Electronics plants carry circuit boards between printing, placement and test in slotted magazines. Today people push them on trolleys, and the lines wait. We need an indoor mobile robot that drives itself through the same aisles with two magazines on a flat deck. Operators load it by hand. Someone standing beside it must be able to read and touch a screen and reach a stop button.

The magazine is 320 × 355 mm in plan and 563 high. Its base has two windows of 78 × 110 mm, with their middles 106 apart along the 320 side. The plant's charging docks are already installed. Each has two sprung electrodes on the robot's centre line, 111 and 145 mm above the floor, which press with 20 N each and give 29 V and 6 A. Floors are smooth but not flat, and people walk everywhere.

The maker is a small builder of special machinery with one welder and little money for tooling.

| Target | Value |
|---|---|
| Payload, magazines included | 100 kg, up to 50 in each place |
| Top speed | 1.2 m/s |
| Length × width × height | at most 900 × 500 × 1,250 mm |
| Deck height | at most 420 mm |
| Mass without load | at most 70 kg |
| Circle to turn on the spot | at most 1.0 m |
| Floor | 10 mm hollow or hump under any one wheel; 5 % ramps |
| Stop from top speed, laden, supply cut | within 1.0 m |
| Run on one charge, a quarter of it under way | 10 h |
| Rearward push on the screen, robot held | 300 N |
| Deck to floor, against static | below 1 GΩ |
| Protection of people | ISO 3691-4 |
| Volume | 200 a year |
| Build cost | 9,000 euros |
| Tooling, in all | 50,000 euros |

The designer's answer:

**What the floor and the load ask**

I start with the magazines, because they set the plan. Side by side they need at least 640 mm of width, and the limit is 500. So they stand one behind the other, with the 320 side along the robot: 641 mm with a gap of 1. Turned the other way they would take 711 and push the screen's post out by another 70. The body comes to 735 × 450, and 763 long over the rear safety edge. The leaning head juts 14 mm past the nose, which makes 777 in all. Its farthest corner swings at 420 mm.

Laden, the robot weighs 60 + 100 = 160 kg. Rolling takes 160 × 9.81 × 0.02 = 31 N, and 0.5 m/s² takes 80 N. That is 111 N, or 4.6 N m at each of two 165 mm wheels. A 5 % ramp adds 78 N, so starting on one needs 7.8 N m for a moment. At 1.2 m/s the wheels turn at 139 rpm.

**Keeping the tyres on the floor**

Two driven wheels amidships turn the robot on the spot, and four casters carry the corners. Six wheels on a rigid frame won't do: in a 10 mm hollow a drive wheel hangs free.

The usual cure is to spring the drive wheels. To use 170 N of braking at a friction of 0.5, the springs must press with 340 N. The empty robot weighs 589 N, so its four casters would share 249 N, and being fixed to the frame they would still rock on an uneven floor.

I put each drive wheel and its front caster on one rocker instead. Its pivot is at x = 145 from the axle, and the trailing caster touches the floor at 220, so the tyre takes 75/220 of the pivot's load. With 100 kg on the deck each tyre gains about 96 N over its estimated 98 N empty. Grip grows with the load, and there is nothing to adjust.

A pivot at 110 would give the tyres half the load. But the front magazine's middle is at 124.5, so 50 kg there alone would lighten the tail. At 145 it can't.

Two rocker pivots and two fixed rear casters are still four points. A 10 mm hollow under a tyre lowers its pivot by 3.4 mm, which a welded frame won't follow. So both rear casters stand under one beam that rolls about a pin on the centre line. The frame rests on three points. The worst hollow rolls the beam by 10/272, or 2.1 degrees, with both casters turned inward; it has 2.5. The rocker needs 2.6 degrees, and up to half a degree more as the frame follows; it has 4. Urethane stops end both swings.

The rockers are milled from 28 mm aluminium. One ground shaft carries both, in lugs reamed in line after welding, so the wheels run parallel. Its journals are 20 mm. Standing laden, 490 N on a side acts under the wheels, up to 92 mm out from the journal's root, and makes 57 MPa there.

**Drive and brakes in the wheel**

A geared motor of this torque is some 150 mm long. Two of them inside a 500 mm body leave about 90 mm between them, where I want the safety and power units. A gearless hub motor takes none of that. The one I choose gives 7 N m rated and 15 peak. It runs on two ball bearings on a fixed hollow axle, clamped in the rocker, and its cables leave through the 11 mm bore. The laden tyre puts 194 N × 54 mm on the axle at the rocker's face, or 15 MPa.

Each wheel has a spring-applied brake of 7 N m, closed whenever its coil is dead. Together they give 2 × 7/0.0825 = 170 N. That is 1.06 m/s², and 0.68 m from top speed; 0.15 s to react adds 0.18. A latching lever opens each brake by hand, so the robot can be pushed.

**Seeing people**

A safety laser scanner stands in a slot across the nose. The slot's back wall runs from just behind the scanner back to x = 110 at the sides, which opens 258 degrees. A programmable safety relay reads both wheel encoders and picks the scanner's protective field by speed. There is no such view astern, so the relay allows only 0.1 m/s there, and a contact edge spans the tail. It leads the charging contacts by 25 mm and passes under the dock's electrodes.

Each of the scanner's fields is long enough for a 5 % ramp downhill, where the worst load leaves only 0.42 m/s² of braking. From top speed that takes 1.71 m, plus 0.18 to react and 0.08 to spare, so the longest field is 2.0 m. The 1.1 m that do on the level would end 0.8 m short. The relay also compares the two wheels' speeds, and stops the robot if it turns too sharply for its speed.

**Frame, deck and post**

With one welder and 200 a year, I want a frame that locates itself: a 6 mm laser-cut base plate, 25 mm square tube, and lugs with tabs that stand in the plate. Bores and threads that must agree are cut after welding.

The deck is 6 mm aluminium on four cross-bars, at most 168 mm apart. Beside the socket opening only 254 mm of plate carry a magazine, over a span of 140; 500 N in the middle makes 11 MPa there. A drag strap leads static away; the deck also needs a dissipative coat, where the model has plain paint. Eight low acetal locators stand in the magazines' windows, so the deck needs no outer guides.

The screen's post is a 130 × 50 × 2.5 aluminium extrusion, bonded into a steel collar. A push of 300 N at 1,049 mm gives 12 MPa at the collar's rim. The top rails are the weaker place: 106 N m in each makes 86 MPa, in S235. Two aluminium stays tie the head to the post, so its plastic neck needn't carry the push.

**Covers within the tooling money**

An injection mould for a half shell this long would eat most of the 50,000. So the shell is two vacuum-formed ABS halves, with a third forming for the lip below the slot. Each half is drafted by 1.3 degrees and trimmed on a router. Only the neck and the two halves of the head are injection moulded, since they need bosses, ribs and a fitted spigot. Small awkward pieces such as the sonar wedges and the socket well are sintered nylon, with no tool at all. Brackets are cut and bent sheet.

**Current, cables and access**

The battery is 25.6 V and 20 Ah. Behind it stand a fuse, an isolator and a power board, and a contactor feeds the two-channel driver. Heavy switchgear sits on the base plate. Driver, computer and boards sit on a tray 150 mm above it, which keeps the deck at 370. Each motor and brake cable rises in a slack bow for the rocker's swing. The head's cables run down inside the post.

Assembly goes upward: frame, rear beam, switchgear, rockers, tray, battery, lip, deck, post and head, and the shell halves last. Either half comes off by itself. With the left one off, the battery slides out sideways while the robot stands on its wheels.

**Against the brief**

- Payload: met by working, 100 kg. Laden braking puts an estimated 391 N on each front caster, which is rated for 736.
- Speed: met, 1.2 m/s, at 4.6 of 7 N m.
- Size: met, 777 × 450 × 1,135 mm of 900 × 500 × 1,250. Deck: met, 370 mm of 420. Turning circle: met, 840 mm of 1,000.
- Docks: met, with contacts at 111 and 145 mm. The electrodes press with 40 N in all, and the empty robot's braked tyres hold 98 at a friction of 0.5.
- Screen and stop button: within reach, 1,049 and 1,135 mm up. The screen faces forward, so reading it from beside the robot is to be tried.
- Mass: not yet shown. I estimate 60 kg of the 70, or about 63 with the larger pack, plus the feet, whose mass has to be worked out; to be weighed.
- Floor: met by geometry for 10 mm, with 3.1 of 4 degrees at the rockers and 2.1 of 2.5 at the beam. Ramps: met uphill; climbing takes 4.5 of 7 N m, and 170 N of braking holds against 78. Downhill the worst load is 50 kg in the rear place alone: the tyres then carry about 200 N while braking and hold 100 at a friction of 0.5, of which the slope takes 54. That leaves 0.42 m/s², or 1.9 m from top speed, so the driving software has to hold it to 0.6 m/s on the ramps marked in its map, which takes under 0.7 m. Should it come down faster, the scanner's fields still allow for the 1.9 m.
- Stop: 0.86 m by working, and 0.97 with 50 kg in the rear place alone, but it needs a friction of 0.5 under the tyres; to be tested.
- Running time: missed with the 20 Ah pack. 512 Wh last 10.2 h at 50 W. The main units draw 36 W standing, and a quarter of 31 N × 1.2 m/s is 9 W, so 5 W are left for lights, brakes and all losses. The open brakes take 2 of these on average, and the converters, at 90 %, lose 3, which leaves nothing for the lights and the motors' losses. With an estimated 10 W for those it runs 8.5 h. It needs a 30 Ah pack: 768 Wh allow 76 W, for about 2.5 kg more and a larger case and tray. The case is half as large again, and the uprights, the cables and the charge fuse leave it no room, so the battery's bay and the cables round it have to be laid out anew.
- Push on the screen: to be tested. By working the metal holds, with 86 MPa in the top rails and about 120 in the post's S355 foot; the head's plastic back I haven't worked, and must before release.
- Static: to be tested, once the deck has its dissipative coat.
- ISO 3691-4: missed until the robot is safe from tipping; then to be assessed.
- Volume: the processes suit 200 a year, but that is about four frames a week for one welder, whose hours have to be worked out.
- Build cost and tooling: not costed. Formed covers, printed small pieces, cut sheet and a plain hand-loaded deck serve them. The parts, and the tools for formings, mouldings and tyre, have to be priced before release.

Some weak spots are still open, and none that can tip the robot may stay. The rockers let the empty robot's tail lift at a forward pull of 84 N on the head (181 N × 425 mm over 919 mm), and the buffers catch it after 4 degrees. From there about 115 N (589 N × 205 mm over 1,049 mm) can tip it over its front casters. Pushed rearward while standing free, with its rear casters turned forward, it can tip at about 120 N. Feet at the frame's four corners, just clear of humps, ramps and dock, must catch it. Under the base plate's ends, 330 mm ahead of the empty robot's mass centre and 355 behind it, they would hold at most 185 and 199 N, and less for their clearance, while a hand may put 300 N on the screen. So their reach, and the room that the docks leave for it, have to be worked out, and tested with the casters at their worst. Starting from rest against a 10 mm sill, the laden front casters need some 550 N and the motors peak at 364, more than the tyres can grip, so it must take such a sill with a run-up. The speed for that has to be worked out and tested; if none will do, the front casters must be larger. Until a stop is reached, only the rockers hold the body upright in a turn. With 50 kg in the rear place alone, I estimate that the inner side lifts at 1.35 m/s², and a 5 % slope taken sideways uses 0.49 of it. So turns are held to 0.5, by the safety relay as well as the driving software. The relay lets the wheels' speeds differ by 0.15 m/s at up to 1.2 m/s, by 0.2 at up to 0.9 and by 0.3 at up to 0.6: 1.2 × 0.15 over the 0.372 m between the tyres is 0.48 m/s². How far a turn can sharpen before the relay acts is to be tested.

**Not yet safe from tipping**

The model below still lacks the feet, the larger pack and the deck's dissipative coat. The feet and the coat hold up its release; the pack holds up only the promise of 10 h.

design.py (build123d, millimetres) builds the pieces and their assembly, and ends with product, the parts list, where each made piece names the folder of its shop programs. Its other words: bodies: what moves as one, the first standing still; joins: how the copies of a body hold; joints: a tree, each at 0 in the pose drawn; stops: copies that meet at the end of a range; rolls: how it runs on the floor; cables: drawn only; order: each copy with the way it comes from, and how far; show: about six seconds of the product at work; along: threaded on before the wire is fixed; carries: the load of its use; yearly: how many are made in a year; spec: the ratings, loads, sizes and flows of such a product; drives: what moves each axis; tools: tool points with their payload. Part 1 of 4:

FILE: design.py
"""Mobile robot that carries two circuit-board magazines. x forward, y left, origin on the floor between the drive wheels."""
import functools
import math

from build123d import *


LOW = (Align.CENTER, Align.CENTER, Align.MIN)
HIGH = (Align.CENTER, Align.CENTER, Align.MAX)
UP, DOWN, FORE, AFT, LEFT, RIGHT = (0, 0, 1), (0, 0, -1), (1, 0, 0), (-1, 0, 0), (0, 1, 0), (0, -1, 0)
CLEAR = {3: 3.4, 4: 4.5, 5: 5.5, 6: 6.6}  # clearance holes
INSERT_HOLE = {3: 4, 4: 5}  # for heat-set inserts
SINK = {4: 9, 5: 11.3, 6: 13.5}  # countersinks for ISO 10642
CLINCH_HOLE, STANDOFF_HOLE = 5.4, 4.2  # self-clinching M4 nut and M3 standoff

# ---- Body
NOSE_X, TAIL_X, HALF_W = 375, -360, 225
BOW_R, CORNER_R = 1350, 45
BOW_SHIFT = 30  # each half's ends lean 1.3 degrees at the centre seam, for draft
SKIRT_Z, SLOT_FLOOR, SLOT_TOP, DECK_Z = 85, 137, 189, 370
NOSE_TUCK = 30  # the front draws in from the rim down to the slot
WALL, RIM_R, RIM_W, EDGE_R = 3, 6, 8, 5
RIM_Z = DECK_Z - 0.5  # a load that overhangs the deck clears the rim
DRAFT = 1.3
SLOT_START, SLOT_TIP = 110, 260  # the slot's back wall is a V, open for a 258 degree scan
LIP_X, LIP_TOE, LIP_NOSE, LIP_KNEE, KNEE_R = 105, 372, 345, 95, 14
SEAM, HEAD_GAP, LIP_GAP = 0.8, 0.4, 1.5  # between formed covers, between moulded ones, and over the lip
NOTCH_W, NOTCH_X = 62, 338  # the scanner stands in a notch of the lip
SONAR_Y, SONAR_Z, SONAR_L, SONAR_H = 114, 115, 66, 18
SONAR_CASE, SONAR_CAN, SONAR_PITCH, SONAR_HOLE = (56, 18, 12), 10, 38, 10.4
SONAR_SEAT = Rot(33.5, 0, 0) * Pos(0, -1.1, -13.4)  # the wedge's back face takes out the lip's slope, so that the beam runs level
LIGHT_Z, LIGHT_H, LIGHT_R, LIGHT_PLAY = 153, 26, 3.5, 0.3
LIGHT_FIELDS = ((-281, -12), (-6, 28), (34, 72))  # one long and two short; the last has a round nose
LAMP_L, LAMP_H, LAMP_T, LAMP_POCKET = 372, 46, 8, 6  # diffuser's flange
LAMP_X = (LIGHT_FIELDS[0][0] + LIGHT_FIELDS[-1][1]) / 2
LAMP_SCREWS, LAMP_PLUG = [(x, 18) for x in (-170, 0, 170)], (-160, -18)
HATCH_W, HATCH_H = 290, 78  # opening for the rear panel
LEDGE_H, LEDGE_R, TOP_LEDGE, LOW_LEDGE = 14, 1.5, (596, 24), (156, 18)  # bonded strips
TOP_LEDGE_Y, LOW_LEDGE_Y = 207, 212  # rows of their screws
LOW_LEDGE_XS, LOW_LEDGE_HOLES = ((-205, 0), (205, 0.45)), (-65, 65)  # in the shell, and further in on the lip's drafted wall
LEDGE_FLOAT = 3  # the shell hangs from the deck; its low ledge stands clear of the base plate and slides on two pins
SPINE_W, SPINE_SCREW_Y, SPINE_HOLE = 36, 10, 12  # a spine on the frame backs the seam at each end, and both halves are screwed to it
TAIL_SPINE_X, TAIL_SCREW_ZS = -342, (174, 259, 344)  # its screws in the deck, and those of the halves
NOSE_SPINE_X, BROW_X, BROW_ACCESS = 349, 328, 12  # its screws in the post bearer; those in the slot's ceiling, and the driver's way to them
SPINE_T, SPINE_BLOCK, SPINE_EDGE, SPINE_PLAY = 4, 18, 8, 0.2  # the nose spine's strip and web, and its end blocks
CLEAT, CLEAT_Y, CLEAT_Z, CLEAT_HOLE, CLEAT_GLUE = (18, 24, 14), 31, 345, 7.5, 0.3  # bonded inside each half's nose
PEG_D, PEG_L, PEG_LEAD = 7, 11, (4, 1.5)  # the cleat slides onto it, and is drawn into line

# ---- Deck
DECK_T, DECK_MID, DECK_GAP = 6, 8, 1
RIM_SCREWS = (-288, -160, 0, 160, 288)  # from the deck's middle
BEARER_XS, BEARER_SCREW_Y = [DECK_MID + x for x in (-238, -70, 70, 238)], 176
SPARE_XS = [DECK_MID + x for x in (-256, -100, 100, 256)]  # M6 holes for add-on equipment
WELL_X, WELL, WELL_T, WELL_FLANGE, WELL_PITCH = -6, (32, 92, 20), 3, (76, 126), 30  # closed socket well, for a top module in place of the magazines
WELL_SCREWS, WELL_HOLE, LID, LID_SCREWS = (56, 113), 16.2, (64, 100), 48
LOCATOR_D, LOCATOR_H, LOCATOR_LEAD, LOCATOR_PLAY = 34, 20, 10, 1.5  # they catch a magazine that is set down 11 aside

# ---- Post and head
POST_X, POST_L, POST_W, POST_R, POST_WALL, POST_TOP = 326, 50, 130, 7, 2.5, 918
COLLAR_L, COLLAR_W, COLLAR_R, COLLAR_H = 56, 136, 10, 43
COLLAR_TUBE, COLLAR_WALL, COLLAR_LEAD = 3.5, 2.4, 1  # wall as bought, and as milled out to leave 0.6 of grout round the post
FOOT_L, FOOT_W, FOOT_T, FOOT_SCREWS = 66, 200, 6, (28, 172)
DUCT_L, DUCT_W = 26, 76  # cable way through foot, deck and bearer
HEAD_W, HEAD_H, HEAD_D, HEAD_R, HEAD_EDGE, HEAD_LEAN = 200, 160, 55, 20, 7, 25
HEAD_AT = (358, 0, 1049)
HEAD_SEAM, HEAD_LAP, BOSS_DEEP = -47, 2, 12  # the back's seam lies where the rear edge rounds off
HEAD_DRAFT = 1
NECK_TOP, CHIN_Z, CHIN_ANGLE, CHIN_SHORT, CAMERA_UP = 1043, 928, 38, 9.5, 26
CHIN_R = 6  # the chin blends into the post's front
THROAT_W, THROAT_H, THROAT_V, THROAT_FRONT = 114, 38, -43, 14  # ways from the head into the neck
WAY_W, PLUG_NOTCH = 62, 22  # in the head's back: for the cables, and for the camera's plug
STAY_T, STAY_Y, STAY_REAR, STAY_FOOT, STAY_SLOPE = 10, 46, POST_X - 17, (826, 882), (-72, -10)  # two stays tie the head's back to the post
STAY_ZS, STAY_VS, STAY_TAP = (838, 872), (-62, -26), 14  # their screws, in the post and in the head
SPIGOT_H, SPIGOT_WALL, SPIGOT_PLAY, SHOULDER_R = 32, 4, 0.35, 3  # the neck's end in the post
SCREEN_W, SCREEN_H, SCREEN_T, SCREEN_BODY = 170, 101, 2, (160, 91, 14)  # 7 inch panel, 154 x 86 active
CAMERA_W, CAMERA_H, CAMERA_D = 106, 28, 16
STOP_U, START_U, BUTTON_DEEP, BUTTON_HOLE = -35, 45, 30, 16.25
BACK_SCREWS, VENT_V, ROOT_R = (166, 126), 40, 1  # in the head's back
RIB_T, RIB_DEEP, RIB_US, RIB_VS = 1.8, 14, (35, 57, 69), (-6, 6, 18)  # its ribs carry a push on the head to the stays

# ---- Magazines, 50 slots at 10 mm pitch; they stand square, one behind the other
MAG_W, MAG_L, MAG_H, MAG_PLATE, MAG_GAP = 320, 355, 563, 8, 1
MAG_JOINT_X = -36  # where the two stand back to back
MAG_POST, MAG_WINDOW, MAG_WINDOW_X = (19, 24), (78, 110), 53
MAG_SLOTS, MAG_PITCH, MAG_FIRST, MAG_WALL_T = 50, 10, 34, 15
MAG_RACK_Y, MAG_RACK = 122, (280, 16, 14)
MAG_POSTS, MAG_RACK_SCREWS, MAG_SCREW_SEAT = (MAG_W - MAG_POST[0] - 2, MAG_L - MAG_POST[1] - 2), 260, (11, 3)  # a screw in each upright's top, and at both ends of each rack
MAG_FIELD, MAG_GRIP_Y, MAG_GRIP_XS = (236, 190), 142, (30, 81)  # raised field round the windows; short and slanted slots along both edges
MAG_FIXED_X, MAG_SETTINGS = -140, (108, 154)  # the fixed wall's face; board widths that the front and the rear one are set to

# ---- Welded frame
BASE_T, BASE_INSET = 6, 5
BASE_TOP = SKIRT_Z + BASE_T
TUBE, TUBE_WALL, TUBE_R = 25, 2, 3
RAIL_Y, CROSS_X, UPRIGHT_XS = 70, 230, (-295, -145, 184)
LOW_RAIL, TOP_RAIL = (-310, 262), (-310, 350)
RAIL_SIDE, RAIL_TOP = RAIL_Y + TUBE / 2, BASE_TOP + TUBE
BEARER_W, BEARER_L, BEARER_T, POST_BEARER = 30, 380, 8, (FOOT_L, 220)
BEARER_Z = DECK_Z - DECK_T - BEARER_T
UPRIGHT_H = BEARER_Z - BASE_TOP - 2 * TUBE
OUTRIGGER_X, OUTRIGGER_L = UPRIGHT_XS[1], 117
BUMPER_L, BUMPER_W, BUMPER_T = 380, 26, 8
WHEEL_WAY, ARCH_WAY = (179, 153), (120, RAIL_SIDE + 1.5)  # cut-outs in the base plate: length, and y of the inner edge
NOSE_WINDOWS = (((250, 166), (112, 76)), ((274, 150), (64, 108)))  # middle and size: for a front caster, and for its rocker's tip
TAIL_WINDOWS = (((-250, 162), (90, 84)), ((-232, 125), (54, 78)))  # for a rear caster's seat, and for the beam's end

# ---- Casters: standard plate 77 x 67 with holes 61.5 x 51.5 for M8
CASTER_X, CASTER_Y, CASTER_H, CASTER_D, CASTER_W, CASTER_TRAIL = 250, 166, 100, 75, 25, 30
CASTER_PLATE, CASTER_HOLES, CASTER_HOLE, CASTER_HUB, CASTER_RACE = (77, 67, 2.5), (61.5, 51.5), 8.2, 32, 50

# ---- Hub motor, along its axle from the tyre's middle outward
WHEEL_D, WHEEL_W, WHEEL_Y = 165, 46, 186
SIPES = 30
DRUM_D, DRUM_BORE, DRUM_RIM, DRUM_FLOOR, DRUM_RELIEF = 142, 126, -19, 17.5, 29
DRUM_STEPS = ((62, 21), (35, 23), (22, 27), (0, 31))  # radius to which each step of the dished face runs, and its height
JACK_PCD, JACK_SCREWS = 56, 6  # threads for the jacking screws that ease the magnets over the stator; short screws close them
COVER_T, COVER_SPIGOT, COVER_PCD, COVER_SCREWS, COVER_TAP, COVER_BOSS_D = 4, 2, 134, 6, 10, 52
COVER_FLATS, COVER_FLATS_L = 46, 6  # four flats on its boss drive the brake's disc
OUTER_BEARING, INNER_BEARING, SEAL = (17, 35, 10), (20, 42, 12), (20, 35, 7)  # 6003, 6004, DIN 3760
BEARING_GRIP, BEARING_FLOAT = 0.02, 0.2  # N7 seats for the outer rings, which turn; the inner ones slide on h6 seats, with end float
COLLAR_D, COLLAR_FROM, SPIDER_SEAT, SPIDER_FROM, SPIDER_TO, SPIDER_PRESS = 26, -15, 22, 5, 15, 0.05
KEY, KEY_L, KEY_Z, KEY_FLOOR, KEYWAY_TOP = 4, 10, 10.5, 8.5, 12.8  # DIN 6885 A 4 x 4 x 10, between axle and spider
COVER_END = COLLAR_FROM - INNER_BEARING[2] - SEAL[2]
STATOR_D, STATOR_BORE, STATOR_L, AIR_GAP, STATOR_SLOTS, ROTOR_POLES = 113, 76, 24, 0.6, 27, 30
SPIDER_BORE, SPIDER_RIM_D = 68, 80
ENCODER_BORE, ENCODER_D = 46, 58
AXLE_END, AXLE_BORE, AXLE_POINT, AXLE_FLAT, AXLE_SLOT, AXLE_SLOT_R = -79, 11, 140, 8, (10, -14, 1), 3.5
MOTOR_LEADS, LEAD_Z, LEAD_BEND = {"motor": (5.5, -1.9), "encoder": (3.5, 2.9)}, -2, 3.2  # diameter and place in the bore; where they leave it; bend radius in diameters

# ---- Brake, along the same axle: springs close it, and it is open only while the driver feeds its coil
BRAKE_D, BRAKE_BACK, BRAKE_COIL, BRAKE_FRONT, BRAKE_BORE, BRAKE_PCD, BRAKE_TAP = 100, -54, 16, -25, 56, 76, 14
DISC_D, DISC_T, DISC_Z, DISC_GAP = 78, 5, -33.7, 0.2
LEVER_AT, LEVER_L, LEVER_W, LEVER_PIN, LEVER_SWING = (57, 0, BRAKE_BACK + BRAKE_COIL / 2), 28, 8, 5, 25  # hand release; it stays over, and its switch tells the driver
LEVER_TURNS = (150, 30)  # left and right lever point aft and down, under the skirt

# ---- Suspension: each side's drive wheel and front caster share a rocker, so that the tyres' grip grows with the load
# The pivot lies low, and ahead of the front magazine's middle: no load in a magazine lightens the tail, and with up to 50 kg in each the tyres slip before the rear casters lift.
AXLE_Z, ROCK = WHEEL_D / 2, 4  # degrees each way: 10 at the axle, 13 of hollow or hump under a tyre
PIVOT_X, PIVOT_Z, PIVOT_D, JOURNAL_D, PIVOT_PLAY, JOURNAL_PLAY, END_FLOAT = 145, 130, 25, 20, 0.04, 0.03, 0.1
PIVOT_CHAMFER, PIVOT_TAP, SHIM, PIVOT_WASHER = 1, 24, (28, 2), (30, 10.5, 2.5)
BUSH_D, BUSH_L, BUSH_FLANGE_D, BUSH_WALL, BUSH_CHAMFER = 23, 11.5, 30, 1.5, 0.5  # flanged composite bush in an H7 seat
LUG_T, LUG_FOOT, LUG_TAB, LUG_R, TAB_PLAY = 12, 52, 24, 24, 0.2
LUG_Y = RAIL_SIDE + LUG_T / 2
ARCH_T, ARCH_Y, ARCH_R, ARCH_TAIL, ARCH_FOOT, AXLE_SUNK = 28, WHEEL_Y + BRAKE_BACK, 10, -88, 44, 7.5  # ARCH_Y: its outer face
ARCH_BACK = ((PIVOT_X + 19, 128), (PIVOT_X + 16, PIVOT_Z + 21), (PIVOT_X - 18, PIVOT_Z + 21), (70, 132), (ARCH_TAIL, 132))  # low in front, under the lip
JOURNAL_FROM, JOURNAL_TO = ARCH_Y - ARCH_T - BUSH_WALL - END_FLOAT - SHIM[1], ARCH_Y + BUSH_WALL + END_FLOAT
SHELF, SHELF_SCREWS, SHELF_DOWELS = (100, 2 * (CASTER_Y - ARCH_Y), 18), (-43, 0, 43), (-15, 15)
END_TAP, DOWEL_D, DOWEL_L, DOWEL_GRIP, DOWEL_DEEP = 16, 5, 20, 0.02, 11
DOWEL_SLOT = 7  # the shelf takes one dowel in a reamed hole and the other in a slot, so that their distance may scatter
CAP, CAP_SCREW_X = (64, 16, 12), 21  # its screws take 6 N m
FLAT_Z, FLAT_L = BRAKE_BACK - ARCH_T / 2, CAP[1] + 0.2
BUFFER_X, BUFFER_D, BUFFER_BORE, BUFFER_H = -72, 20, 9.8, 12  # under the rocker's tail; it grips the head of an M6 screw
NOSE_PAD_X, NOSE_PAD = 217, (30, 20, 3)  # under its nose

# ---- Caster beam: it carries both rear casters and rolls about a pin under the base plate, so that the frame rests on three points and every wheel keeps its load
BEAM_X, BEAM_Z, BEAM_T, BEAM_ROCK = -238, 64, 20, 2.5  # degrees each way: 14 of hollow or hump under a rear caster
BEAM_KEEL, BEAM_KNEE, BEAM_END, BEAM_R = (20, 42), (93, 54), (92, 126), 8  # y and z on its underside; its raised end, from y to y
CASTER_SEAT, SEAT_TONGUE_W, SEAT_TONGUE_Y, SEAT_R = (82, 68, 8), 32, 98, 5  # the tongue is welded on the beam's end, with a 4 mm fillet all round
SEAT_ROOT_Y, SEAT_ROOT_R = 118, 15  # its rear edge flares from inboard of the weld's end, toward the trailing wheel
BEAM_PIN, PIN_GRIP_X, PIN_GRIP_D = (-26, 40), 32, 5  # its ends, from the beam's middle; a hole to turn it and draw it by
BEAM_LUG_X = BEAM_T / 2 + SHIM[1] + END_FLOAT + BUSH_WALL  # the lugs' inner faces; the shims are chosen for 0.1 to 0.3 of end float

# ---- Electrics
BATTERY, BATTERY_X, BATTERY_TRAY = (200, 110, 138), -220, (270, 120, 5)  # it slides out to the left, over the low rails
BATTERY_TRAY_HOLES = [(i * x, y) for i in (-1, 1) for x, y in ((112, -47), (120, 45))]  # the rear posts stand clear of the casters' seats
BATTERY_FEET, BATTERY_FOOT = (160, 76), 14  # its case stands on four moulded feet, in holes of the tray
BATTERY_PLUGS = {"plus": (40, 70), "minus": (-40, 70), "charge": (40, 40), "data": (-40, 100)}
KEEPER_D, KEEPER_L = 6, 6  # shoulder screws, under whose heads the tray's far end slides
STRAP_W, STRAP_T, STRAP_EAR = 50, 1.5, 24
PAD, PAD_X, PAD_SQUEEZED = (30, STRAP_W, 6), 80, 4  # foam under the strap
STRAP_SCREWS = [(s * (BATTERY[0] / 2 + 16), y) for s in (-1, 1) for y in (-14, 14)]
TRAY_X, TRAY_L, TRAY_W, TRAY_T, TRAY_LIP = 10, 284, 380, 2, 16
PILLAR_FLATS, PILLAR_L, PILLARS = 13, 150, [(x, j * y) for x, y in ((-100, 142), (110, 155)) for j in (-1, 1)]
TRAY_Z = BASE_TOP + PILLAR_L
TRAY_TOP, GROMMETS, GROMMET_HOLE = TRAY_Z + TRAY_T, [(-110, 0), (-55, 0), (0, 0), (52, 25)], 25
DRIVER_AT, DRIVER, DRIVER_HOLES = (-45, 76), (150, 97, 31), (138, 70)
COMPUTER_AT, COMPUTER, COMPUTER_HOLES = (74, -68), (110, 96, 40), (80, 110)
BOARD_T, BOARD_R, BOARD_HOLE, STANDOFF_H = 1.6, 3, 3.2, 10
BOARD_Z = TRAY_Z + STANDOFF_H
POWER_AT, POWER_BOARD, POWER_SCREWS = (-55, -76), (134, 96), [(x, y) for x in (-62, 62) for y in (-43, 43)] + [(8, 29)]  # the fifth is under the row of plugs
CONTROL_AT, CONTROL_BOARD, CONTROL_SCREWS = (95, 100), (100, 80), [(x, y) for x in (-45, 45) for y in (-35, 35)]
CHARGER_AT, CHARGE_BOARD, CHARGE_SCREWS = (-30, -158), (90, 50), [(x, y) for x in (-40, 40) for y in (-20, 20)]
POWER_PLUGS = {"battery": (-55, 20), "drive": (-55, -12), "safety": (-32, 39), "spare": (-16, 39), "control": (16, 40), "computer": (32, 40), "screen": (59, -16), "logic": (-38, -28)}
CONTROL_PLUGS = {"supply": (-30, -33), "serial": (-12, -33), "spare": (8, -33), "start": (28, -33), "can": (-43, 0), "battery": (-43, 14),
                 "charge": (43, -15), "safety": (43, -1), "rear": (43, 15), "light left": (-28, 33), "light right": (-12, 33), "sonar left": (8, 33), "sonar right": (28, 33)}
CHARGE_PLUGS = {"dock": (-30, 10), "cord": (-30, -10), "sense": (-41, 0), "battery": (32, 0)}
DRIVER_PLUGS = {"plus": (-52, 10), "minus": (-52, -10), "resistor": (-52, -38), "left brake": (-15, -38), "right brake": (-32, -38), "left motor": (5, -38), "right motor": (25, -38),
                "left encoder": (40, -14), "right encoder": (54, -14), "torque off": (50, 6), "can": (50, 25), "brake supply": (50, -38), "logic": (-52, 32)}
COMPUTER_PLUGS = {name: (-45 + 15 * k, 38) for k, name in enumerate(("supply", "spare", "serial", "sound", "scanner", "camera", "screen"))}
SAFETY_PLUGS = {name: (27 * (k // 4 - 1.5), 11 * (k % 4 - 1.5)) for k, name in enumerate((
    "precharge", "contactor", "pilot", "edge", "right encoder", "supply", "driver", "left encoder", "brakes", "right loop", "left loop", "status", "stop", "scanner", "fields", "start"))}
FUSE_AT, FUSE, FUSE_HOLES, FUSE_STUDS = (-120, 30), (58, 24, 18), 72, 40
CHARGE_FUSE_Y, CHARGE_FUSE, CHARGE_FUSE_HOLES, CHARGE_FUSE_STUDS = 140, (44, 18, 16), 56, 32  # on the left outrigger, beside the battery's charge socket
CONTACTOR_AT, CONTACTOR_HOLES = (-112, -25), 54
SAFETY_AT, SAFETY, SAFETY_HOLES = (36, 25), (112, 45, 66), 126
RELAY_AT, RELAY, RELAY_HOLES, RELAY_PLUGS = (-16, -16), (36, 22, 32), 48, {"in": (-12, 0), "out": (0, 0), "coil": (12, 0)}  # switches the precharge resistor
RESISTOR, RESISTOR_HOLES, PRECHARGE_AT, BRAKE_RESISTOR_AT = (50, 16, 16), 64, (-8, -42), (74, -42)  # the base plate cools them
SPEAKER_X, SPEAKER_CUT, SPEAKER_HOLES = 186, 48, 42
SCANNER_X, SCANNER_W, SCANNER_Z, SCANNER_H, SCANNER_HOLES = 292, 54, 105, 76, 36
SCANNER_PLUG_YS, SCANNER_PLUG_Z = (-15, 0, 15), 19  # M8 sockets: supply with the two field outputs, field-select inputs, Ethernet
SADDLE_L, SADDLE_W, SADDLE_T, SADDLE_EAR = 50, 64, 2, 24
SADDLE_SCREW_Y = SADDLE_W / 2 + 15
PANEL_X, PANEL_W, PANEL_H, PANEL_T, PANEL_FOOT, PANEL_SCREWS = -337, 320, 92, 2, 24, (-150, 0, 150)
PANEL_MID = 37  # switch, socket and contacts, above the base plate
ISOLATOR_Y, ISOLATOR_HOLE, CHARGE_Y, CHARGE_HOLE = 118, 22.3, -118, 20.2
ISOLATOR_TABS = ((-4, 14), (4, 14))  # its second pole, for the charge lead
REAR_SONARS, RECEIVER_AT, RECEIVER_HOLE = [(j * 68, 17) for j in (1, -1)], (-42, -12), 12.2  # y, and height over the panel's middle
BLOCK, BLOCK_POCKET, BLOCK_SCREW_Y, CONTACT, CONTACT_PITCH, CONTACT_STUDS = (56, 62, 22), 2, 21, (44, 14, 6), 34, 24
TERMINALS, CONTACT_SCREWS = [[(i * j * CONTACT_STUDS / 2, j * CONTACT_PITCH / 2) for j in (1, -1)] for i in (-1, 1)]
TERMINAL_L, TERMINAL_HOLE, LIVE_HOLE = 30, 9, 18  # a brass post brings each contact 8 clear of the panel
EDGE_X, EDGE_KNEE, EDGE_END = -388, 160, (-336, -322)  # contact edge under the whole tail: it leads the charging contacts by 25, and the shell's corners by 15
EDGE_H, EDGE_INSET, EDGE_SCREWS = 20, 14, [(x, j * y) for x, y in ((-327, 40), (-327, 120), (-318, 180)) for j in (-1, 1)]
CREEP = 100  # mm/s, the most astern that the safety relay allows
FLOOR_GROMMET, FLOOR_HOLE = (-297, 35), 12
STRAP_AT = (-285, 0)  # static drag strap

# ---- Crimp ring terminal M4
RING_TERMINAL_HOLE = 4.3  # hole in the ring
RING_TERMINAL_B = 8.5  # ring's outer diameter
RING_TERMINAL_T = 0.8  # ring thickness
RING_TERMINAL_F = 7.8  # from the stud's axis to the sleeve
RING_TERMINAL_H = 10.5  # sleeve length
RING_TERMINAL_BARREL = 4.0  # barrel's outer diameter; its bore is BARREL - 2 T
RING_TERMINAL_BARRELL = 4.8  # barrel length
RING_TERMINAL_SLEEVE = 4.9  # sleeve diameter before crimping


def grid(size, at=(0, 0)):
    """The four corners of a hole pattern."""
    return [(at[0] + i * size[0] / 2, at[1] + j * size[1] / 2) for i in (-1, 1) for j in (-1, 1)]


def pair(pitch, at):
    """Two holes, one behind the other."""
    return [(at[0] + i * pitch / 2, at[1]) for i in (-1, 1)]


def ring(diameter, count, start=0):
    return [(diameter / 2 * math.cos(a), diameter / 2 * math.sin(a)) for a in (math.radians(start + 360 * k / count) for k in range(count))]


def facing(at, way):
    """A place whose z points that way, as a screw's head does."""
    return Plane(at, z_dir=way).location


def bow(nose, y):
    """x of the bowed front at y."""
    return nose - math.sqrt(BOW_R**2 - BOW_SHIFT**2) + math.sqrt(BOW_R**2 - (abs(y) + BOW_SHIFT) ** 2)


def nose_x(z):
    """x of the front's middle at height z."""
    return NOSE_X - NOSE_TUCK * ((DECK_Z - z) / (DECK_Z - SLOT_TOP)) ** 2


def tail_seat(side, z):
    """On the tail's outer face, beside the seam."""
    return facing((-bow(-TAIL_X, SPINE_SCREW_Y), side * SPINE_SCREW_Y, z), (-1, side * (SPINE_SCREW_Y + BOW_SHIFT) / BOW_R, 0))


def brow_seat(side):
    """On the slot's ceiling, beside the seam."""
    lean = math.tan(math.radians(DRAFT))
    return facing((BROW_X, side * SPINE_SCREW_Y, SLOT_TOP - lean * (HALF_W - SPINE_SCREW_Y)), (0, side * lean, -1))


def cleat_seat(side):
    """On the front's inner face; z points into the wall."""
    normal = Vector(1, side * (CLEAT_Y + BOW_SHIFT) / BOW_R, nose_x(CLEAT_Z - 0.5) - nose_x(CLEAT_Z + 0.5))
    return Plane((bow(nose_x(CLEAT_Z), CLEAT_Y) - WALL - CLEAT_GLUE, side * CLEAT_Y, CLEAT_Z), normal.cross(Vector(LEFT)), normal).location


def sonar_plane(side):
    """On the lip's slope, in the middle of a sonar window."""
    slope = (LIP_TOE - LIP_NOSE) / (SLOT_FLOOR - LIP_KNEE)
    yaw = math.asin((SONAR_Y + BOW_SHIFT) / BOW_R)
    at = (bow(LIP_TOE - slope * (SONAR_Z - LIP_KNEE), SONAR_Y) - (SONAR_Z - SKIRT_Z) * math.tan(math.radians(DRAFT)), side * SONAR_Y, SONAR_Z)
    return Plane(at, (-side * math.sin(yaw), math.cos(yaw), 0), (1, side * math.tan(yaw), slope + math.tan(math.radians(DRAFT))))


SIDES = (Rot(0, 0, 0), Rot(0, 0, 180))  # left and right hub motor are the same, turned about
HUBS = [side * Location((0, WHEEL_Y, AXLE_Z), (-90, 0, 0)) for side in SIDES]
CASTERS = grid((2 * CASTER_X, 2 * CASTER_Y))
BRAKES = [hub * Rot(0, 0, turn) for hub, turn in zip(HUBS, LEVER_TURNS)]
BRAKE_SCREWS = [(x, AXLE_Z + z) for x, z in ring(BRAKE_PCD, 6, 30)[:3]]
BUFFERS, NOSE_PADS = [[(x, j * (ARCH_Y - ARCH_T / 2)) for j in (1, -1)] for x in (BUFFER_X, NOSE_PAD_X)]
BEAM_LUGS, BEAM_PADS = pair(2 * BEAM_LUG_X + LUG_T, (BEAM_X, 0)), [(BEAM_X, j * RAIL_Y) for j in (-1, 1)]
TAIL_SPINE_TOP, NOSE_SPINE_TOP, BROW_HOLES = [[(x, j * SPINE_SCREW_Y) for j in (1, -1)] for x in (TAIL_SPINE_X, NOSE_SPINE_X, BROW_X)]
TAIL_SEATS, BROW_SEATS = [tail_seat(j, z) for j in (1, -1) for z in TAIL_SCREW_ZS], [brow_seat(j) for j in (1, -1)]
TAIL_SPINE_FOOT = facing((PANEL_X, 0, TAIL_SCREW_ZS[0]), FORE)
TAIL_INSERTS = [seat * Pos(0, 0, -WALL) for seat in TAIL_SEATS] + [Pos(*at, DECK_Z - DECK_T) for at in TAIL_SPINE_TOP] + [TAIL_SPINE_FOOT]
NOSE_INSERTS = [seat * Pos(0, 0, -WALL) for seat in BROW_SEATS] + [Pos(*at, BEARER_Z) for at in NOSE_SPINE_TOP]
CHARGE_FUSE_SCREWS = [(OUTRIGGER_X, CHARGE_FUSE_Y + j * CHARGE_FUSE_HOLES / 2) for j in (-1, 1)]
TRAY_POSTS = [(BATTERY_X + y, -x) for x, y in BATTERY_TRAY_HOLES]
LEDGE_PINS, LEDGE_SCREWS = [[(mid + x, j * (LOW_LEDGE_Y - inset)) for j in (1, -1) for x in LOW_LEDGE_HOLES] for mid, inset in LOW_LEDGE_XS]
DECK_RIM = [(DECK_MID + x, j * TOP_LEDGE_Y) for j in (1, -1) for x in RIM_SCREWS]
DECK_SCREWS = [(x, j * BEARER_SCREW_Y) for x in BEARER_XS for j in (-1, 1)]
DECK_SPARES = [(x, j * BEARER_SCREW_Y) for x in SPARE_XS for j in (-1, 1)]
MAGAZINES = [Pos(MAG_JOINT_X, 0, DECK_Z) * side * Pos((MAG_W + MAG_GAP) / 2, 0, 0) for side in SIDES]
LOCATORS = [p for m in MAGAZINES for p in grid((2 * MAG_WINDOW_X + MAG_WINDOW[0] - LOCATOR_D - 2 * LOCATOR_PLAY, MAG_WINDOW[1] - LOCATOR_D - 2 * LOCATOR_PLAY), (m.position.X, 0))]
BRACKET_SCREWS = [(SCANNER_X, j * SADDLE_SCREW_Y) for j in (-1, 1)] + [(PANEL_X + PANEL_FOOT - 9, y) for y in PANEL_SCREWS]
UNIT_SCREWS = (pair(FUSE_HOLES, FUSE_AT) + pair(CONTACTOR_HOLES, CONTACTOR_AT) + pair(SAFETY_HOLES, SAFETY_AT)
               + pair(RELAY_HOLES, RELAY_AT) + pair(RESISTOR_HOLES, PRECHARGE_AT) + pair(RESISTOR_HOLES, BRAKE_RESISTOR_AT))
BASE_M5 = BRACKET_SCREWS + TRAY_POSTS
BASE_M4 = UNIT_SCREWS + LEDGE_PINS + EDGE_SCREWS + [STRAP_AT]
BASE_M3 = grid((SPEAKER_HOLES, SPEAKER_HOLES), (SPEAKER_X, 0))
TRAY_NUTS = grid(DRIVER_HOLES, DRIVER_AT) + grid(COMPUTER_HOLES, COMPUTER_AT)
STAY_SCREWS = [(j * STAY_Y, v) for j in (1, -1) for v in STAY_VS]
TRAY_STANDOFFS = [(at[0] + x, at[1] + y) for at, screws in ((POWER_AT, POWER_SCREWS), (CONTROL_AT, CONTROL_SCREWS), (CHARGER_AT, CHARGE_SCREWS)) for x, y in screws]
LEAN, CHIN = math.radians(HEAD_LEAN), math.radians(CHIN_ANGLE)
FACE = Plane(HEAD_AT, LEFT, (math.cos(LEAN), 0, math.sin(LEAN)))  # the head's face
BUTTON_SEATS = [Location((0, HEAD_H / 2, HEAD_SEAM), (HEAD_DRAFT - 90, 0, 0)) * Pos(u, HEAD_SEAM + BUTTON_DEEP) for u in (STOP_U, START_U)]  # on its top
CROWN = Plane(FACE.location * BUTTON_SEATS[0] * Pos(-STOP_U, 0))
CHIN_ROOT = Plane((POST_X + POST_L / 2 + (CHIN_Z - POST_TOP) * math.tan(math.radians(HEAD_DRAFT)), 0, CHIN_Z), LEFT, (math.cos(CHIN), 0, -math.sin(CHIN)))
CHIN_FACE = Plane(CHIN_ROOT.location * Pos(0, CAMERA_UP))  # the middle of the camera's window
PANEL_FACE = Plane((PANEL_X, 0, BASE_TOP + PANEL_MID), RIGHT, AFT)
LAMPS = [Plane((LAMP_X, j * (HALF_W - WALL), LIGHT_Z), FORE, (0, j, 0)) for j in (1, -1)]  # inner faces of the shell, behind the lights
LAMP_BOARDS = [Plane((LAMP_X, j * (HALF_W - WALL - LAMP_T - BOARD_T), LIGHT_Z), FORE, (0, j, 0)) for j in (1, -1)]


# ================================================================ outlines that several pieces share

def half_plan(nose=NOSE_X, inset=0.0, start=0.0):
    """The left half of the body seen from above, from y = start outward."""
    reach, r, side = math.sqrt(BOW_R**2 - BOW_SHIFT**2), BOW_R - inset, HALF_W - inset
    front, rear = ([(centre + way * math.sqrt(r**2 - (y + BOW_SHIFT) ** 2), y) for y in (start, side / 2, side)] for centre, way in ((nose - reach, 1), (TAIL_X + reach, -1)))
    with BuildSketch() as plan:
        with BuildLine():
            ThreePointArc(*front)
            Line(front[2], rear[2])
            ThreePointArc(*rear)
            Line(rear[0], front[0])
        make_face()
        fillet(plan.vertices().group_by(Axis.Y)[-1], CORNER_R - inset)
    return plan.sketch


def whole_plan(nose=NOSE_X, inset=0.0):
    with BuildSketch() as plan:
        add(half_plan(nose, inset))
        mirror(about=Plane.XZ)
    return plan.sketch


def slot_wall(y, inset=0.0):
    """x of the slot's back wall at y."""
    slope = (SLOT_TIP - SLOT_START) / HALF_W
    return SLOT_TIP - slope * y - inset * math.hypot(1, slope)


def folded(points, thickness, radius):
    """Section of a bent sheet whose middle line runs through the points; radius is the inner one."""
    with BuildSketch() as section:
        with BuildLine():
            FilletPolyline(*points, radius=radius + thickness / 2)
        trace(line_width=thickness)
    return section.sketch


def turned(*points):
    """Half section of a round piece, as (radius, height)."""
    with BuildSketch(Plane.XZ) as section:
        Polygon(*points, align=None)
    return section.sketch


def light_fields(grow=0.0):
    """The three fields of a side light, about the lamp's middle."""
    with BuildSketch() as fields:
        for x0, x1 in LIGHT_FIELDS:
            with Locations(((x0 + x1) / 2 - LAMP_X, 0)):
                Rectangle(x1 - x0 + 2 * grow, LIGHT_H + 2 * grow)
        corners = fields.vertices().sort_by(Axis.X)
        fillet(corners[-2:], LIGHT_H / 2 - 1 + grow)
        fillet([v for v in fields.vertices() if v.X < LIGHT_FIELDS[-1][0] - LAMP_X + 1], LIGHT_R + grow)
    return fields.sketch


# ================================================================ covers

@functools.cache
def shell_skin(inset, low, start):
    """The left half of the body as one solid, inset from its outer face."""
    top = RIM_Z - inset
    with BuildPart() as slot:
        with BuildSketch(Plane.XY.offset(low - 10)):
            Polygon(*[(slot_wall(y, inset), y) for y in (HALF_W + 20, -20)], (NOSE_X + 20, -20), (NOSE_X + 20, HALF_W + 20), align=None)
        extrude(amount=SLOT_TOP)
        split(bisect_by=Plane((0, HALF_W, SLOT_TOP + inset), FORE, (0, -math.tan(math.radians(DRAFT)), 1)), keep=Keep.BOTTOM)
        fillet(slot.edges().filter_by(lambda e: e.center().Z > SLOT_FLOOR and e.length > HALF_W).sort_by(Axis.X)[0], EDGE_R + 3 + inset)
    with BuildPart() as skin:
        loft([Pos(0, 0, z) * half_plan(nose_x(z), inset, start) for z in (low, (low + top) / 2, top)])
        fillet([e for e in skin.edges().group_by(Axis.Z)[-1] if e.center().Y > 1], RIM_R - inset)
        add(slot.part, mode=Mode.SUBTRACT)
        brow = [e for e in skin.edges(Select.LAST) if e.center().Y > 1 and low + 1 < e.center().Z < SLOT_TOP + 10
                and sum(f.is_inside(e @ 0.5, 1e-3) for f in slot.faces()) == 1]
        fillet(brow, EDGE_R - inset)
    return skin.part


@functools.cache
def make_left_shell():
    """Two formed halves meet on the centre line"""
    with BuildPart() as shell:
        add(shell_skin(0, SKIRT_Z, 0))
        add(shell_skin(WALL, SKIRT_Z - 25, -6), mode=Mode.SUBTRACT)
        extrude(Pos(0, 0, RIM_Z - WALL - 1) * half_plan(inset=RIM_W, start=-6), amount=10, mode=Mode.SUBTRACT)  # the deck's opening
        with Locations((LIP_X, 0, SLOT_FLOOR + LIP_GAP)):  # room for the lip
            Box(NOSE_X, 3 * HALF_W, SLOT_FLOOR, align=(Align.MIN, Align.CENTER, Align.MAX), mode=Mode.SUBTRACT)
        with Locations((TAIL_X, 0, SKIRT_Z)):
            Box(60, HATCH_W, 2 * HATCH_H, mode=Mode.SUBTRACT)
        extrude(LAMPS[0].offset(-1) * light_fields(), amount=WALL + 2, mode=Mode.SUBTRACT)
        split(bisect_by=Plane((0, SEAM / 2, 0), FORE, LEFT))
        with Locations(*[tail_seat(1, z) for z in TAIL_SCREW_ZS], brow_seat(1)):
            Hole(CLEAR[4] / 2, WALL + 1)
    return shell.part


def make_right_shell():
    with BuildPart() as shell:
        add(mirror(make_left_shell(), about=Plane.XZ, mode=Mode.PRIVATE))
    return shell.part


@functools.cache
def lip_skin(inset, low):
    """The lip as one solid, inset from its outer face; it runs on to the rear, where it is trimmed."""
    slope, lean = (LIP_TOE - LIP_NOSE) / (SLOT_FLOOR - LIP_KNEE), math.tan(math.radians(DRAFT))
    knee = LIP_KNEE - inset * math.tan(math.atan(slope) / 2)
    top = SLOT_FLOOR - inset
    with BuildPart() as skin:
        loft([Pos(0, 0, z) * half_plan(nose, inset + lean * (z - SKIRT_Z)) for z, nose in ((low, LIP_TOE), (knee, LIP_TOE), (top, LIP_TOE - slope * (top - knee)))], ruled=True)
        fillet([e for e in skin.edges().filter_by_position(Axis.Z, knee - 0.1, knee + 0.1) if e.center().X > LIP_X], KNEE_R - inset)
        fillet([e for e in skin.edges().group_by(Axis.Z)[-1] if e.center().Y > 1], EDGE_R - inset)
        mirror(about=Plane.XZ)
    return skin.part


def lip_waste():
    """What is routed out of the lip's floor: all behind the slot's back wall, and the scanner's notch."""
    edge = HALF_W - WALL - EDGE_R
    with BuildSketch() as waste:
        half = [(0, edge), (slot_wall(edge, WALL), edge), (slot_wall(NOTCH_W / 2, WALL), NOTCH_W / 2), (NOTCH_X, NOTCH_W / 2)]
        Polygon(*[(x, -y) for x, y in half], *half[::-1], align=None)
        fillet(waste.vertices().filter_by(lambda v: v.X > 0), 8)
    return waste.sketch


def make_lip():
    """A forming of its own, with a seam in each side"""
    with BuildPart() as lip:
        add(lip_skin(0, SKIRT_Z))
        add(lip_skin(WALL, SKIRT_Z - 10), mode=Mode.SUBTRACT)
        split(bisect_by=Plane.YZ.offset(LIP_X + SEAM))
        extrude(Pos(0, 0, SLOT_FLOOR - 8) * lip_waste(), amount=10, mode=Mode.SUBTRACT)
        for side in (1, -1):
            with BuildSketch(sonar_plane(side)):
                SlotOverall(SONAR_L, SONAR_H)
            extrude(amount=6, both=True, mode=Mode.SUBTRACT)
    return lip.part


def make_sonar_wedge():
    """Its oblong face fills the lip's window, its flange is bonded behind it with epoxy, and its back carries the sonar."""
    behind = WALL + 0.55
    with BuildPart() as wedge:
        with Locations(SONAR_SEAT):
            Box(*SONAR_CASE[:2], SONAR_H, align=LOW)
        split(bisect_by=Plane.XY.offset(-behind), keep=Keep.BOTTOM)
        with BuildSketch(Plane.XY.offset(-behind)):
            RectangleRounded(SONAR_L + 7, SONAR_H + 10, 5)
        extrude(amount=-2)
        with BuildSketch(Plane.XY.offset(-behind)):
            SlotOverall(SONAR_L - 0.6, SONAR_H - 0.6)
        extrude(amount=behind - 0.2)
        with Locations(SONAR_SEAT):
            with GridLocations(SONAR_PITCH, 0, 2, 1):
                Hole(SONAR_HOLE / 2)
    return wedge.part


def ledge(length, width, holes, y):
    """A strip with holes for M4 inserts or pins; its bonded face lies on y = 0."""
    with BuildPart() as strip:
        with BuildSketch(Plane.YZ):
            with Locations((-width / 2, -LEDGE_H / 2)):
                RectangleRounded(width, LEDGE_H, LEDGE_R)
        extrude(amount=length / 2, both=True)
        with Locations(*[(x, y - HALF_W + WALL, 0) for x in holes]):
            Hole(INSERT_HOLE[4] / 2)
    return strip.part


def make_top_ledge():
    return ledge(*TOP_LEDGE, RIM_SCREWS, TOP_LEDGE_Y)


def make_low_ledge():
    return ledge(*LOW_LEDGE, LOW_LEDGE_HOLES, LOW_LEDGE_Y)


def tail_spine_section():
    """Its flat back lies on the rear panel, and its two bevels on the halves."""
    ridge, edge = [round(WALL - bow(-TAIL_X, y), 2) for y in (0, SPINE_W / 2)]
    return [(PANEL_X, -SPINE_W / 2), (PANEL_X, SPINE_W / 2), (edge, SPINE_W / 2), (ridge, 0), (edge, -SPINE_W / 2)]


def make_tail_spine():
    """From the hatch up to the deck, in the robot's coordinates"""
    with BuildPart() as spine:
        with BuildSketch(Plane.XY.offset(SKIRT_Z + HATCH_H)):
            Polygon(*tail_spine_section(), align=None)
        extrude(amount=DECK_Z - DECK_T - SKIRT_Z - HATCH_H)
        with Locations(*TAIL_INSERTS):
            Hole(INSERT_HOLE[4] / 2, SPINE_HOLE)
    return spine.part

def make_nose_spine():
    """A T section that hangs from the post bearer and follows the front down to the slot's ceiling, in the robot's coordinates"""
    low, heel, head = BROW_SEATS[0].position.Z, BROW_X - SPINE_EDGE, NOSE_SPINE_X - SPINE_EDGE
    back = [(nose_x(z) - WALL - SPINE_PLAY - SPINE_T, z) for z in (low, (low + BEARER_Z) / 2, BEARER_Z)]
    peg = (cleat_seat(1) * Pos(0, (CLEAT[1] - PEG_L + PEG_LEAD[0]) / 2, -CLEAT[2] / 2)).position
    with BuildPart() as spine:
        with BuildSketch(Plane.XZ):  # strip, foot and head
            with BuildLine():
                ThreePointArc(*back)
                Polyline(back[2], (NOSE_X, BEARER_Z), (NOSE_X, low), back[0])
            make_face()
            with Locations((heel, low), (head, BEARER_Z - SPINE_BLOCK)):
                Rectangle(NOSE_X - head, SPINE_BLOCK, align=(Align.MIN, Align.MIN))
        extrude(amount=SPINE_W / 2, dir=LEFT)
        with BuildSketch(Plane.XZ):  # web
            Polygon((heel, low + SPINE_BLOCK), (NOSE_X, low + SPINE_BLOCK), (NOSE_X, BEARER_Z - SPINE_BLOCK), (head, BEARER_Z - SPINE_BLOCK), align=None)
        extrude(amount=SPINE_T / 2, dir=LEFT)
        add(Pos(-SPINE_PLAY, 0, 0) * shell_skin(WALL, SKIRT_Z - 25, -6), mode=Mode.INTERSECT)
        with Locations(facing((peg.X, SPINE_W / 2, peg.Z), LEFT)):
            Cylinder(PEG_D / 2, PEG_L - PEG_LEAD[0], align=LOW)
            with Locations((0, 0, PEG_L)):
                Cone(PEG_D / 2, PEG_D / 2 - PEG_LEAD[1], PEG_LEAD[0], align=HIGH)
        mirror(about=Plane.XZ)
        with Locations(*NOSE_INSERTS):
            Hole(INSERT_HOLE[4] / 2, SPINE_HOLE)
    return spine.part


def make_nose_cleat():
    """Cut from the low ledges' strip; its bonded face lies on z = 0"""
    with BuildPart() as cleat:
        with BuildSketch(Plane.XZ):
            with Locations((0, -CLEAT[2] / 2)):
                RectangleRounded(CLEAT[0], CLEAT[2], LEDGE_R)
                Circle(CLEAT_HOLE / 2, mode=Mode.SUBTRACT)
        extrude(amount=CLEAT[1] / 2, both=True)
    return cleat.part


def diffuser_pocket():
    with BuildSketch() as pocket:
        RectangleRounded(LAMP_L - 16, LIGHT_H - 4, 6)
    return pocket.sketch


def make_diffuser():
    """Opal lens: its three fields fill the shell's windows, and the light board closes its back. It serves both sides."""
    with BuildPart() as lens:
        Box(LAMP_L, LAMP_H, LAMP_T, align=HIGH)
        extrude(light_fields(-LIGHT_PLAY), amount=WALL)
        extrude(Pos(0, 0, -LAMP_T) * diffuser_pocket(), amount=LAMP_POCKET, mode=Mode.SUBTRACT)
        with Locations(*LAMP_SCREWS):
            Hole(1.5)
    return lens.part


def make_deck():
    with BuildPart() as deck:
        extrude(whole_plan(inset=RIM_W + DECK_GAP), amount=-DECK_T, dir=UP)
        with BuildSketch():
            with Locations((POST_X, 0)):
                RectangleRounded(DUCT_L, DUCT_W, 10)
            with Locations((WELL_X, 0)):
                RectangleRounded(LID[0] + DECK_GAP, LID[1] + DECK_GAP, 6.5)
        extrude(amount=-DECK_T, mode=Mode.SUBTRACT)
        for d, spots in ((4, DECK_RIM + TAIL_SPINE_TOP), (6, DECK_SCREWS)):
            with Locations(*spots):
                CounterSinkHole(CLEAR[d] / 2, SINK[d] / 2, counter_sink_angle=90)
        for d, spots in ((CLEAR[6], grid(FOOT_SCREWS, (POST_X, 0))), (6, DECK_SPARES), (5, LOCATORS), (4, grid(WELL_SCREWS, (WELL_X, 0)))):
            with Locations(*spots):
                Hole(d / 2)
    return deck.part


def make_socket_well():
    """A closed cup under the deck; its flange carries the lid."""
    length, width, deep = WELL
    with BuildPart() as well:
        with BuildSketch():
            RectangleRounded(*WELL_FLANGE, 6)
        extrude(amount=-WELL_T)
        with BuildSketch():
            RectangleRounded(length + 2 * WELL_T, width + 2 * WELL_T, 6 + WELL_T)
        extrude(amount=-deep - WELL_T)
        with BuildSketch():  # bosses for the lid's inserts
            SlotOverall(LID_SCREWS + 12, 12)
        extrude(amount=-12)
        with BuildSketch():
            RectangleRounded(length, width, 6)
        extrude(amount=-deep, mode=Mode.SUBTRACT)
        with GridLocations(LID_SCREWS, 0, 2, 1):
            Hole(INSERT_HOLE[4] / 2, 9)
        with GridLocations(*WELL_SCREWS, 2, 2):
            Hole(CLEAR[4] / 2)
        with GridLocations(0, WELL_PITCH, 1, 3):
            Hole(WELL_HOLE / 2)  # M12 sockets with an M16 thread
    return well.part


def make_well_lid():
    with BuildPart() as lid:
        with BuildSketch():
            RectangleRounded(*LID, 6)
        extrude(amount=-DECK_T)
        with GridLocations(LID_SCREWS, 0, 2, 1):
            CounterSinkHole(CLEAR[4] / 2, SINK[4] / 2, counter_sink_angle=90)
    return lid.part


def make_locator():
    with BuildPart() as locator:
        Cylinder(LOCATOR_D / 2, LOCATOR_H, align=LOW)
        chamfer(locator.edges().sort_by(Axis.Z)[-1], LOCATOR_LEAD)
        with Locations((0, 0, LOCATOR_H)):
            CounterSinkHole(CLEAR[5] / 2, SINK[5] / 2, counter_sink_angle=90)
    return locator.part


# ================================================================ post and head

def box_tube(length, width, wall, radius, height):
    with BuildPart() as tube:
        with BuildSketch():
            RectangleRounded(length, width, radius)
            RectangleRounded(length - 2 * wall, width - 2 * wall, radius - wall, mode=Mode.SUBTRACT)
        extrude(amount=height)
    return tube.part


def make_post_foot():
    with BuildPart() as foot:
        with BuildSketch():
            RectangleRounded(FOOT_L, FOOT_W, 6)
            RectangleRounded(DUCT_L, DUCT_W, 10, mode=Mode.SUBTRACT)
        extrude(amount=-FOOT_T)
        with GridLocations(*FOOT_SCREWS, 2, 2):
            CounterSinkHole(CLEAR[6] / 2, SINK[6] / 2, counter_sink_angle=90)
    return foot.part


def make_post_collar():
    with BuildPart() as collar:
        add(box_tube(COLLAR_L, COLLAR_W, COLLAR_WALL, COLLAR_R, COLLAR_H))
        chamfer(collar.faces().sort_by(Axis.Z)[-1].inner_wires()[0].edges(), COLLAR_LEAD)
    return collar.part


def make_post_grout():
    """Gap-filling epoxy between collar and post; it takes up the extrusion's scatter"""
    gap = (COLLAR_L - POST_L) / 2 - COLLAR_WALL
    return box_tube(POST_L + 2 * gap, POST_W + 2 * gap, gap, POST_R + gap, COLLAR_H - COLLAR_LEAD)


def stay_holes():
    """On the post's rear wall, from its foot."""
    return [(-POST_L / 2, j * STAY_Y, z - DECK_Z - FOOT_T) for j in (1, -1) for z in STAY_ZS]


def make_post():
    with BuildPart() as post:
        add(box_tube(POST_L, POST_W, POST_WALL, POST_R, POST_TOP - DECK_Z - FOOT_T))
        with Locations(*[facing(at, AFT) for at in stay_holes()]):
            Hole(CLEAR[5] / 2, POST_WALL + 1)
    return post.part


def head_side(v, w):
    """A point of the head, seen from the side."""
    point = FACE.from_local_coords((0, v, w))
    return point.X, point.Z


def stay_threads():
    """Mouth of each, and the way that it faces."""
    wall = POST_X - POST_L / 2 + POST_WALL
    return ([((wall, z, STAY_T / 2), AFT) for z in STAY_ZS]
            + [((*head_side(v, -HEAD_D), STAY_T / 2), (math.cos(LEAN), math.sin(LEAN), 0)) for v in STAY_VS])


def make_head_stay(drilled=True):
    """Seen from the side, in the robot's x and z. Its foot lies on the post's rear wall, and the neck slips over it."""
    wall, (low, high) = POST_X - POST_L / 2 + POST_WALL, [head_side(v, -HEAD_D) for v in STAY_SLOPE]
    with BuildPart() as stay:
        with BuildSketch():
            Polygon((wall, STAY_FOOT[0]), (POST_X, STAY_FOOT[0]), (low[0], STAY_FOOT[1]), low, high, (STAY_REAR, high[1]), (STAY_REAR, STAY_FOOT[1] + 4), (wall, STAY_FOOT[1]), align=None)
        extrude(amount=STAY_T)
        if drilled:
            with Locations(*[facing(*thread) for thread in stay_threads()]):
                Hole(2.5, STAY_TAP)  # M5
    return stay.part


def head_half(inset, seam, end, draft):
    """One of the housing's two cups as a solid, from the seam to its face at z = end, inset from the outside."""
    way = 1 if end > seam else -1
    with BuildPart() as cup:
        with BuildSketch(Plane.XY.offset(seam)):
            RectangleRounded(HEAD_W - 2 * inset, HEAD_H - 2 * inset, HEAD_R - inset)
        extrude(amount=end - seam - way * inset, taper=draft)
        fillet(cup.edges().group_by(Axis.Z)[-1 if way > 0 else 0], HEAD_EDGE - inset)
    return cup.part


def head_notch():
    """The way from the housing's floor into the neck, open to the rear."""
    with BuildPart() as notch:
        with BuildSketch(Plane.XZ.offset(HEAD_H / 2 - 10)) as outline:
            with Locations((0, -HEAD_D)):
                Trapezoid(THROAT_W + 4, HEAD_D - THROAT_FRONT, 87, align=(Align.CENTER, Align.MIN))
            fillet(outline.vertices().group_by(Axis.Y)[-1], 3)
        extrude(amount=HEAD_H / 2)
    return notch.part


def make_head_housing(drilled=True):
    """Its face lies on z = 0."""
    with BuildPart() as housing:
        add(head_half(0, HEAD_SEAM, 0, HEAD_DRAFT))
        add(head_half(WALL, HEAD_SEAM, 0, HEAD_DRAFT), mode=Mode.SUBTRACT)
        with BuildSketch(Plane.XY.offset(HEAD_SEAM)):  # lap for the back
            RectangleRounded(HEAD_W - WALL, HEAD_H - WALL, HEAD_R - WALL / 2)
        extrude(amount=HEAD_LAP + 0.2, mode=Mode.SUBTRACT)
        with BuildSketch(Plane.XY.offset(-WALL)):  # ledge, rebate and opening for the screen
            RectangleRounded(SCREEN_W + 5, SCREEN_H + 5, 5.5)
        extrude(amount=-SCREEN_T)
        fillet(housing.edges(Select.LAST).group_by(Axis.Z)[-1], ROOT_R)
        with BuildSketch():
            RectangleRounded(SCREEN_W + 0.6, SCREEN_H + 0.6, 3.3)
        extrude(amount=-SCREEN_T, mode=Mode.SUBTRACT)
        with BuildSketch():
            RectangleRounded(SCREEN_BODY[0] + 2, SCREEN_BODY[1] + 2, 2)
        extrude(amount=-WALL - SCREEN_T, mode=Mode.SUBTRACT)
        with Locations(*[facing((x, y, -WALL), DOWN) for x, y in grid(BACK_SCREWS)]):  # bosses for the inserts
            Cone(4.1, 3.9, BOSS_DEEP - WALL, align=LOW)
            fillet(housing.edges(Select.LAST).group_by(Axis.Z)[-1], ROOT_R)
            Cylinder(INSERT_HOLE[3] / 2, BOSS_DEEP, align=LOW, mode=Mode.SUBTRACT)
        add(head_notch(), mode=Mode.SUBTRACT)
        if drilled:
            with Locations(*BUTTON_SEATS):
                Hole(BUTTON_HOLE / 2, WALL + 1)
    return housing.part


def plug_notch():
    """Room for the camera's plug, through the back's floor and lap; it opens toward the rim."""
    with BuildPart() as notch:
        with BuildSketch(Plane((0, -HEAD_H / 2 + 9, -HEAD_D))):
            Rectangle(PLUG_NOTCH, 28)
        extrude(amount=HEAD_D + HEAD_SEAM + HEAD_LAP + 1, taper=-3)
    return notch.part


def make_head_back():
    """In the housing's coordinates. Four wells lead the screws to the housing's bosses"""
    deep, span, wells = HEAD_D - BOSS_DEEP, HEAD_W - 2 * WALL + 0.6, [(x, y, -HEAD_D) for x, y in grid(BACK_SCREWS)]
    with BuildPart() as back:
        add(head_half(0, HEAD_SEAM, -HEAD_D, 3))
        with BuildSketch(Plane.XY.offset(HEAD_SEAM)):  # lap
            RectangleRounded(HEAD_W - WALL - 0.4, HEAD_H - WALL - 0.4, HEAD_R - WALL / 2 - 0.2)
            RectangleRounded(HEAD_W - 2 * WALL, HEAD_H - 2 * WALL, HEAD_R - WALL, mode=Mode.SUBTRACT)
        extrude(amount=HEAD_LAP)
        add(head_half(WALL, HEAD_SEAM, -HEAD_D, 3), mode=Mode.SUBTRACT)
        with Locations(*wells):
            Cone(5.7, 5.1, deep, align=LOW)
            fillet(back.edges(Select.LAST).filter_by(GeomType.CIRCLE).filter_by_position(Axis.Z, WALL - HEAD_D - 0.1, WALL - HEAD_D + 0.1), ROOT_R)
        ribs = [((0, v), (span, RIB_T)) for v in RIB_VS] + [((j * u, 0), (RIB_T, HEAD_H - 2 * WALL + 0.6)) for u in RIB_US for j in (-1, 1)]
        ribs += [(at, (span / 2 - RIB_US[1], RIB_T)) for at in grid((span / 2 + RIB_US[1], BACK_SCREWS[1]))]  # through the wells
        frame = [((0, v), (2 * RIB_US[2], RIB_T)) for v in RIB_VS] + [((j * u, 0), (RIB_T, BACK_SCREWS[1])) for u in RIB_US[1:] for j in (-1, 1)]  # between the wells they are deeper
        frame += [(at, (BACK_SCREWS[0] / 2 - RIB_US[1], RIB_T)) for at in grid((BACK_SCREWS[0] / 2 + RIB_US[1], BACK_SCREWS[1]))]
        for height, strips in ((HEAD_SEAM + HEAD_LAP + HEAD_D - WALL, ribs), (RIB_DEEP, frame)):
            for at, size in strips:
                with BuildSketch(Plane((*at, WALL - HEAD_D))):
                    Rectangle(*size)
                extrude(amount=height, taper=HEAD_DRAFT / 2)
        with Locations(*wells):
            Cone(3.8, 3.2, deep - WALL, align=LOW, mode=Mode.SUBTRACT)
            Hole(CLEAR[3] / 2)
        with BuildSketch(Plane.XY.offset(-HEAD_D)):
            with Locations((0, VENT_V)):
                with GridLocations(10, 0, 11, 1):
                    SlotOverall(24, 3, rotation=90)
            with Locations((0, THROAT_V)):  # cable way into the neck
                RectangleRounded(WAY_W, THROAT_H, 6)
            with Locations(*STAY_SCREWS):
                Circle(CLEAR[5] / 2)
        extrude(amount=WALL, mode=Mode.SUBTRACT)
        add(plug_notch(), mode=Mode.SUBTRACT)
    return back.part


def neck_skin(inset, low):
    """Neck and chin as one solid, inset from the outside; it widens upward."""
    lean, knee = math.tan(math.radians(HEAD_DRAFT)), CHIN_Z + inset * math.tan(CHIN / 2)
    with BuildPart() as skin:
        for z in (low, knee, NECK_TOP + 5):
            grow = lean * (z - POST_TOP) - inset
            rear, front = POST_X - POST_L / 2 - grow, POST_X + POST_L / 2 + lean * (min(z, CHIN_Z) - POST_TOP) - inset + max(0, z - knee) * math.tan(CHIN)
            with BuildSketch(Plane(((rear + front) / 2, 0, z))):
                RectangleRounded(front - rear, POST_W + 2 * grow, POST_R - inset)
        loft(ruled=True)
        fillet([e for e in skin.edges().filter_by_position(Axis.Z, knee - 0.1, knee + 0.1) if e.center().X > POST_X + 1], CHIN_R + inset)
    return skin.part
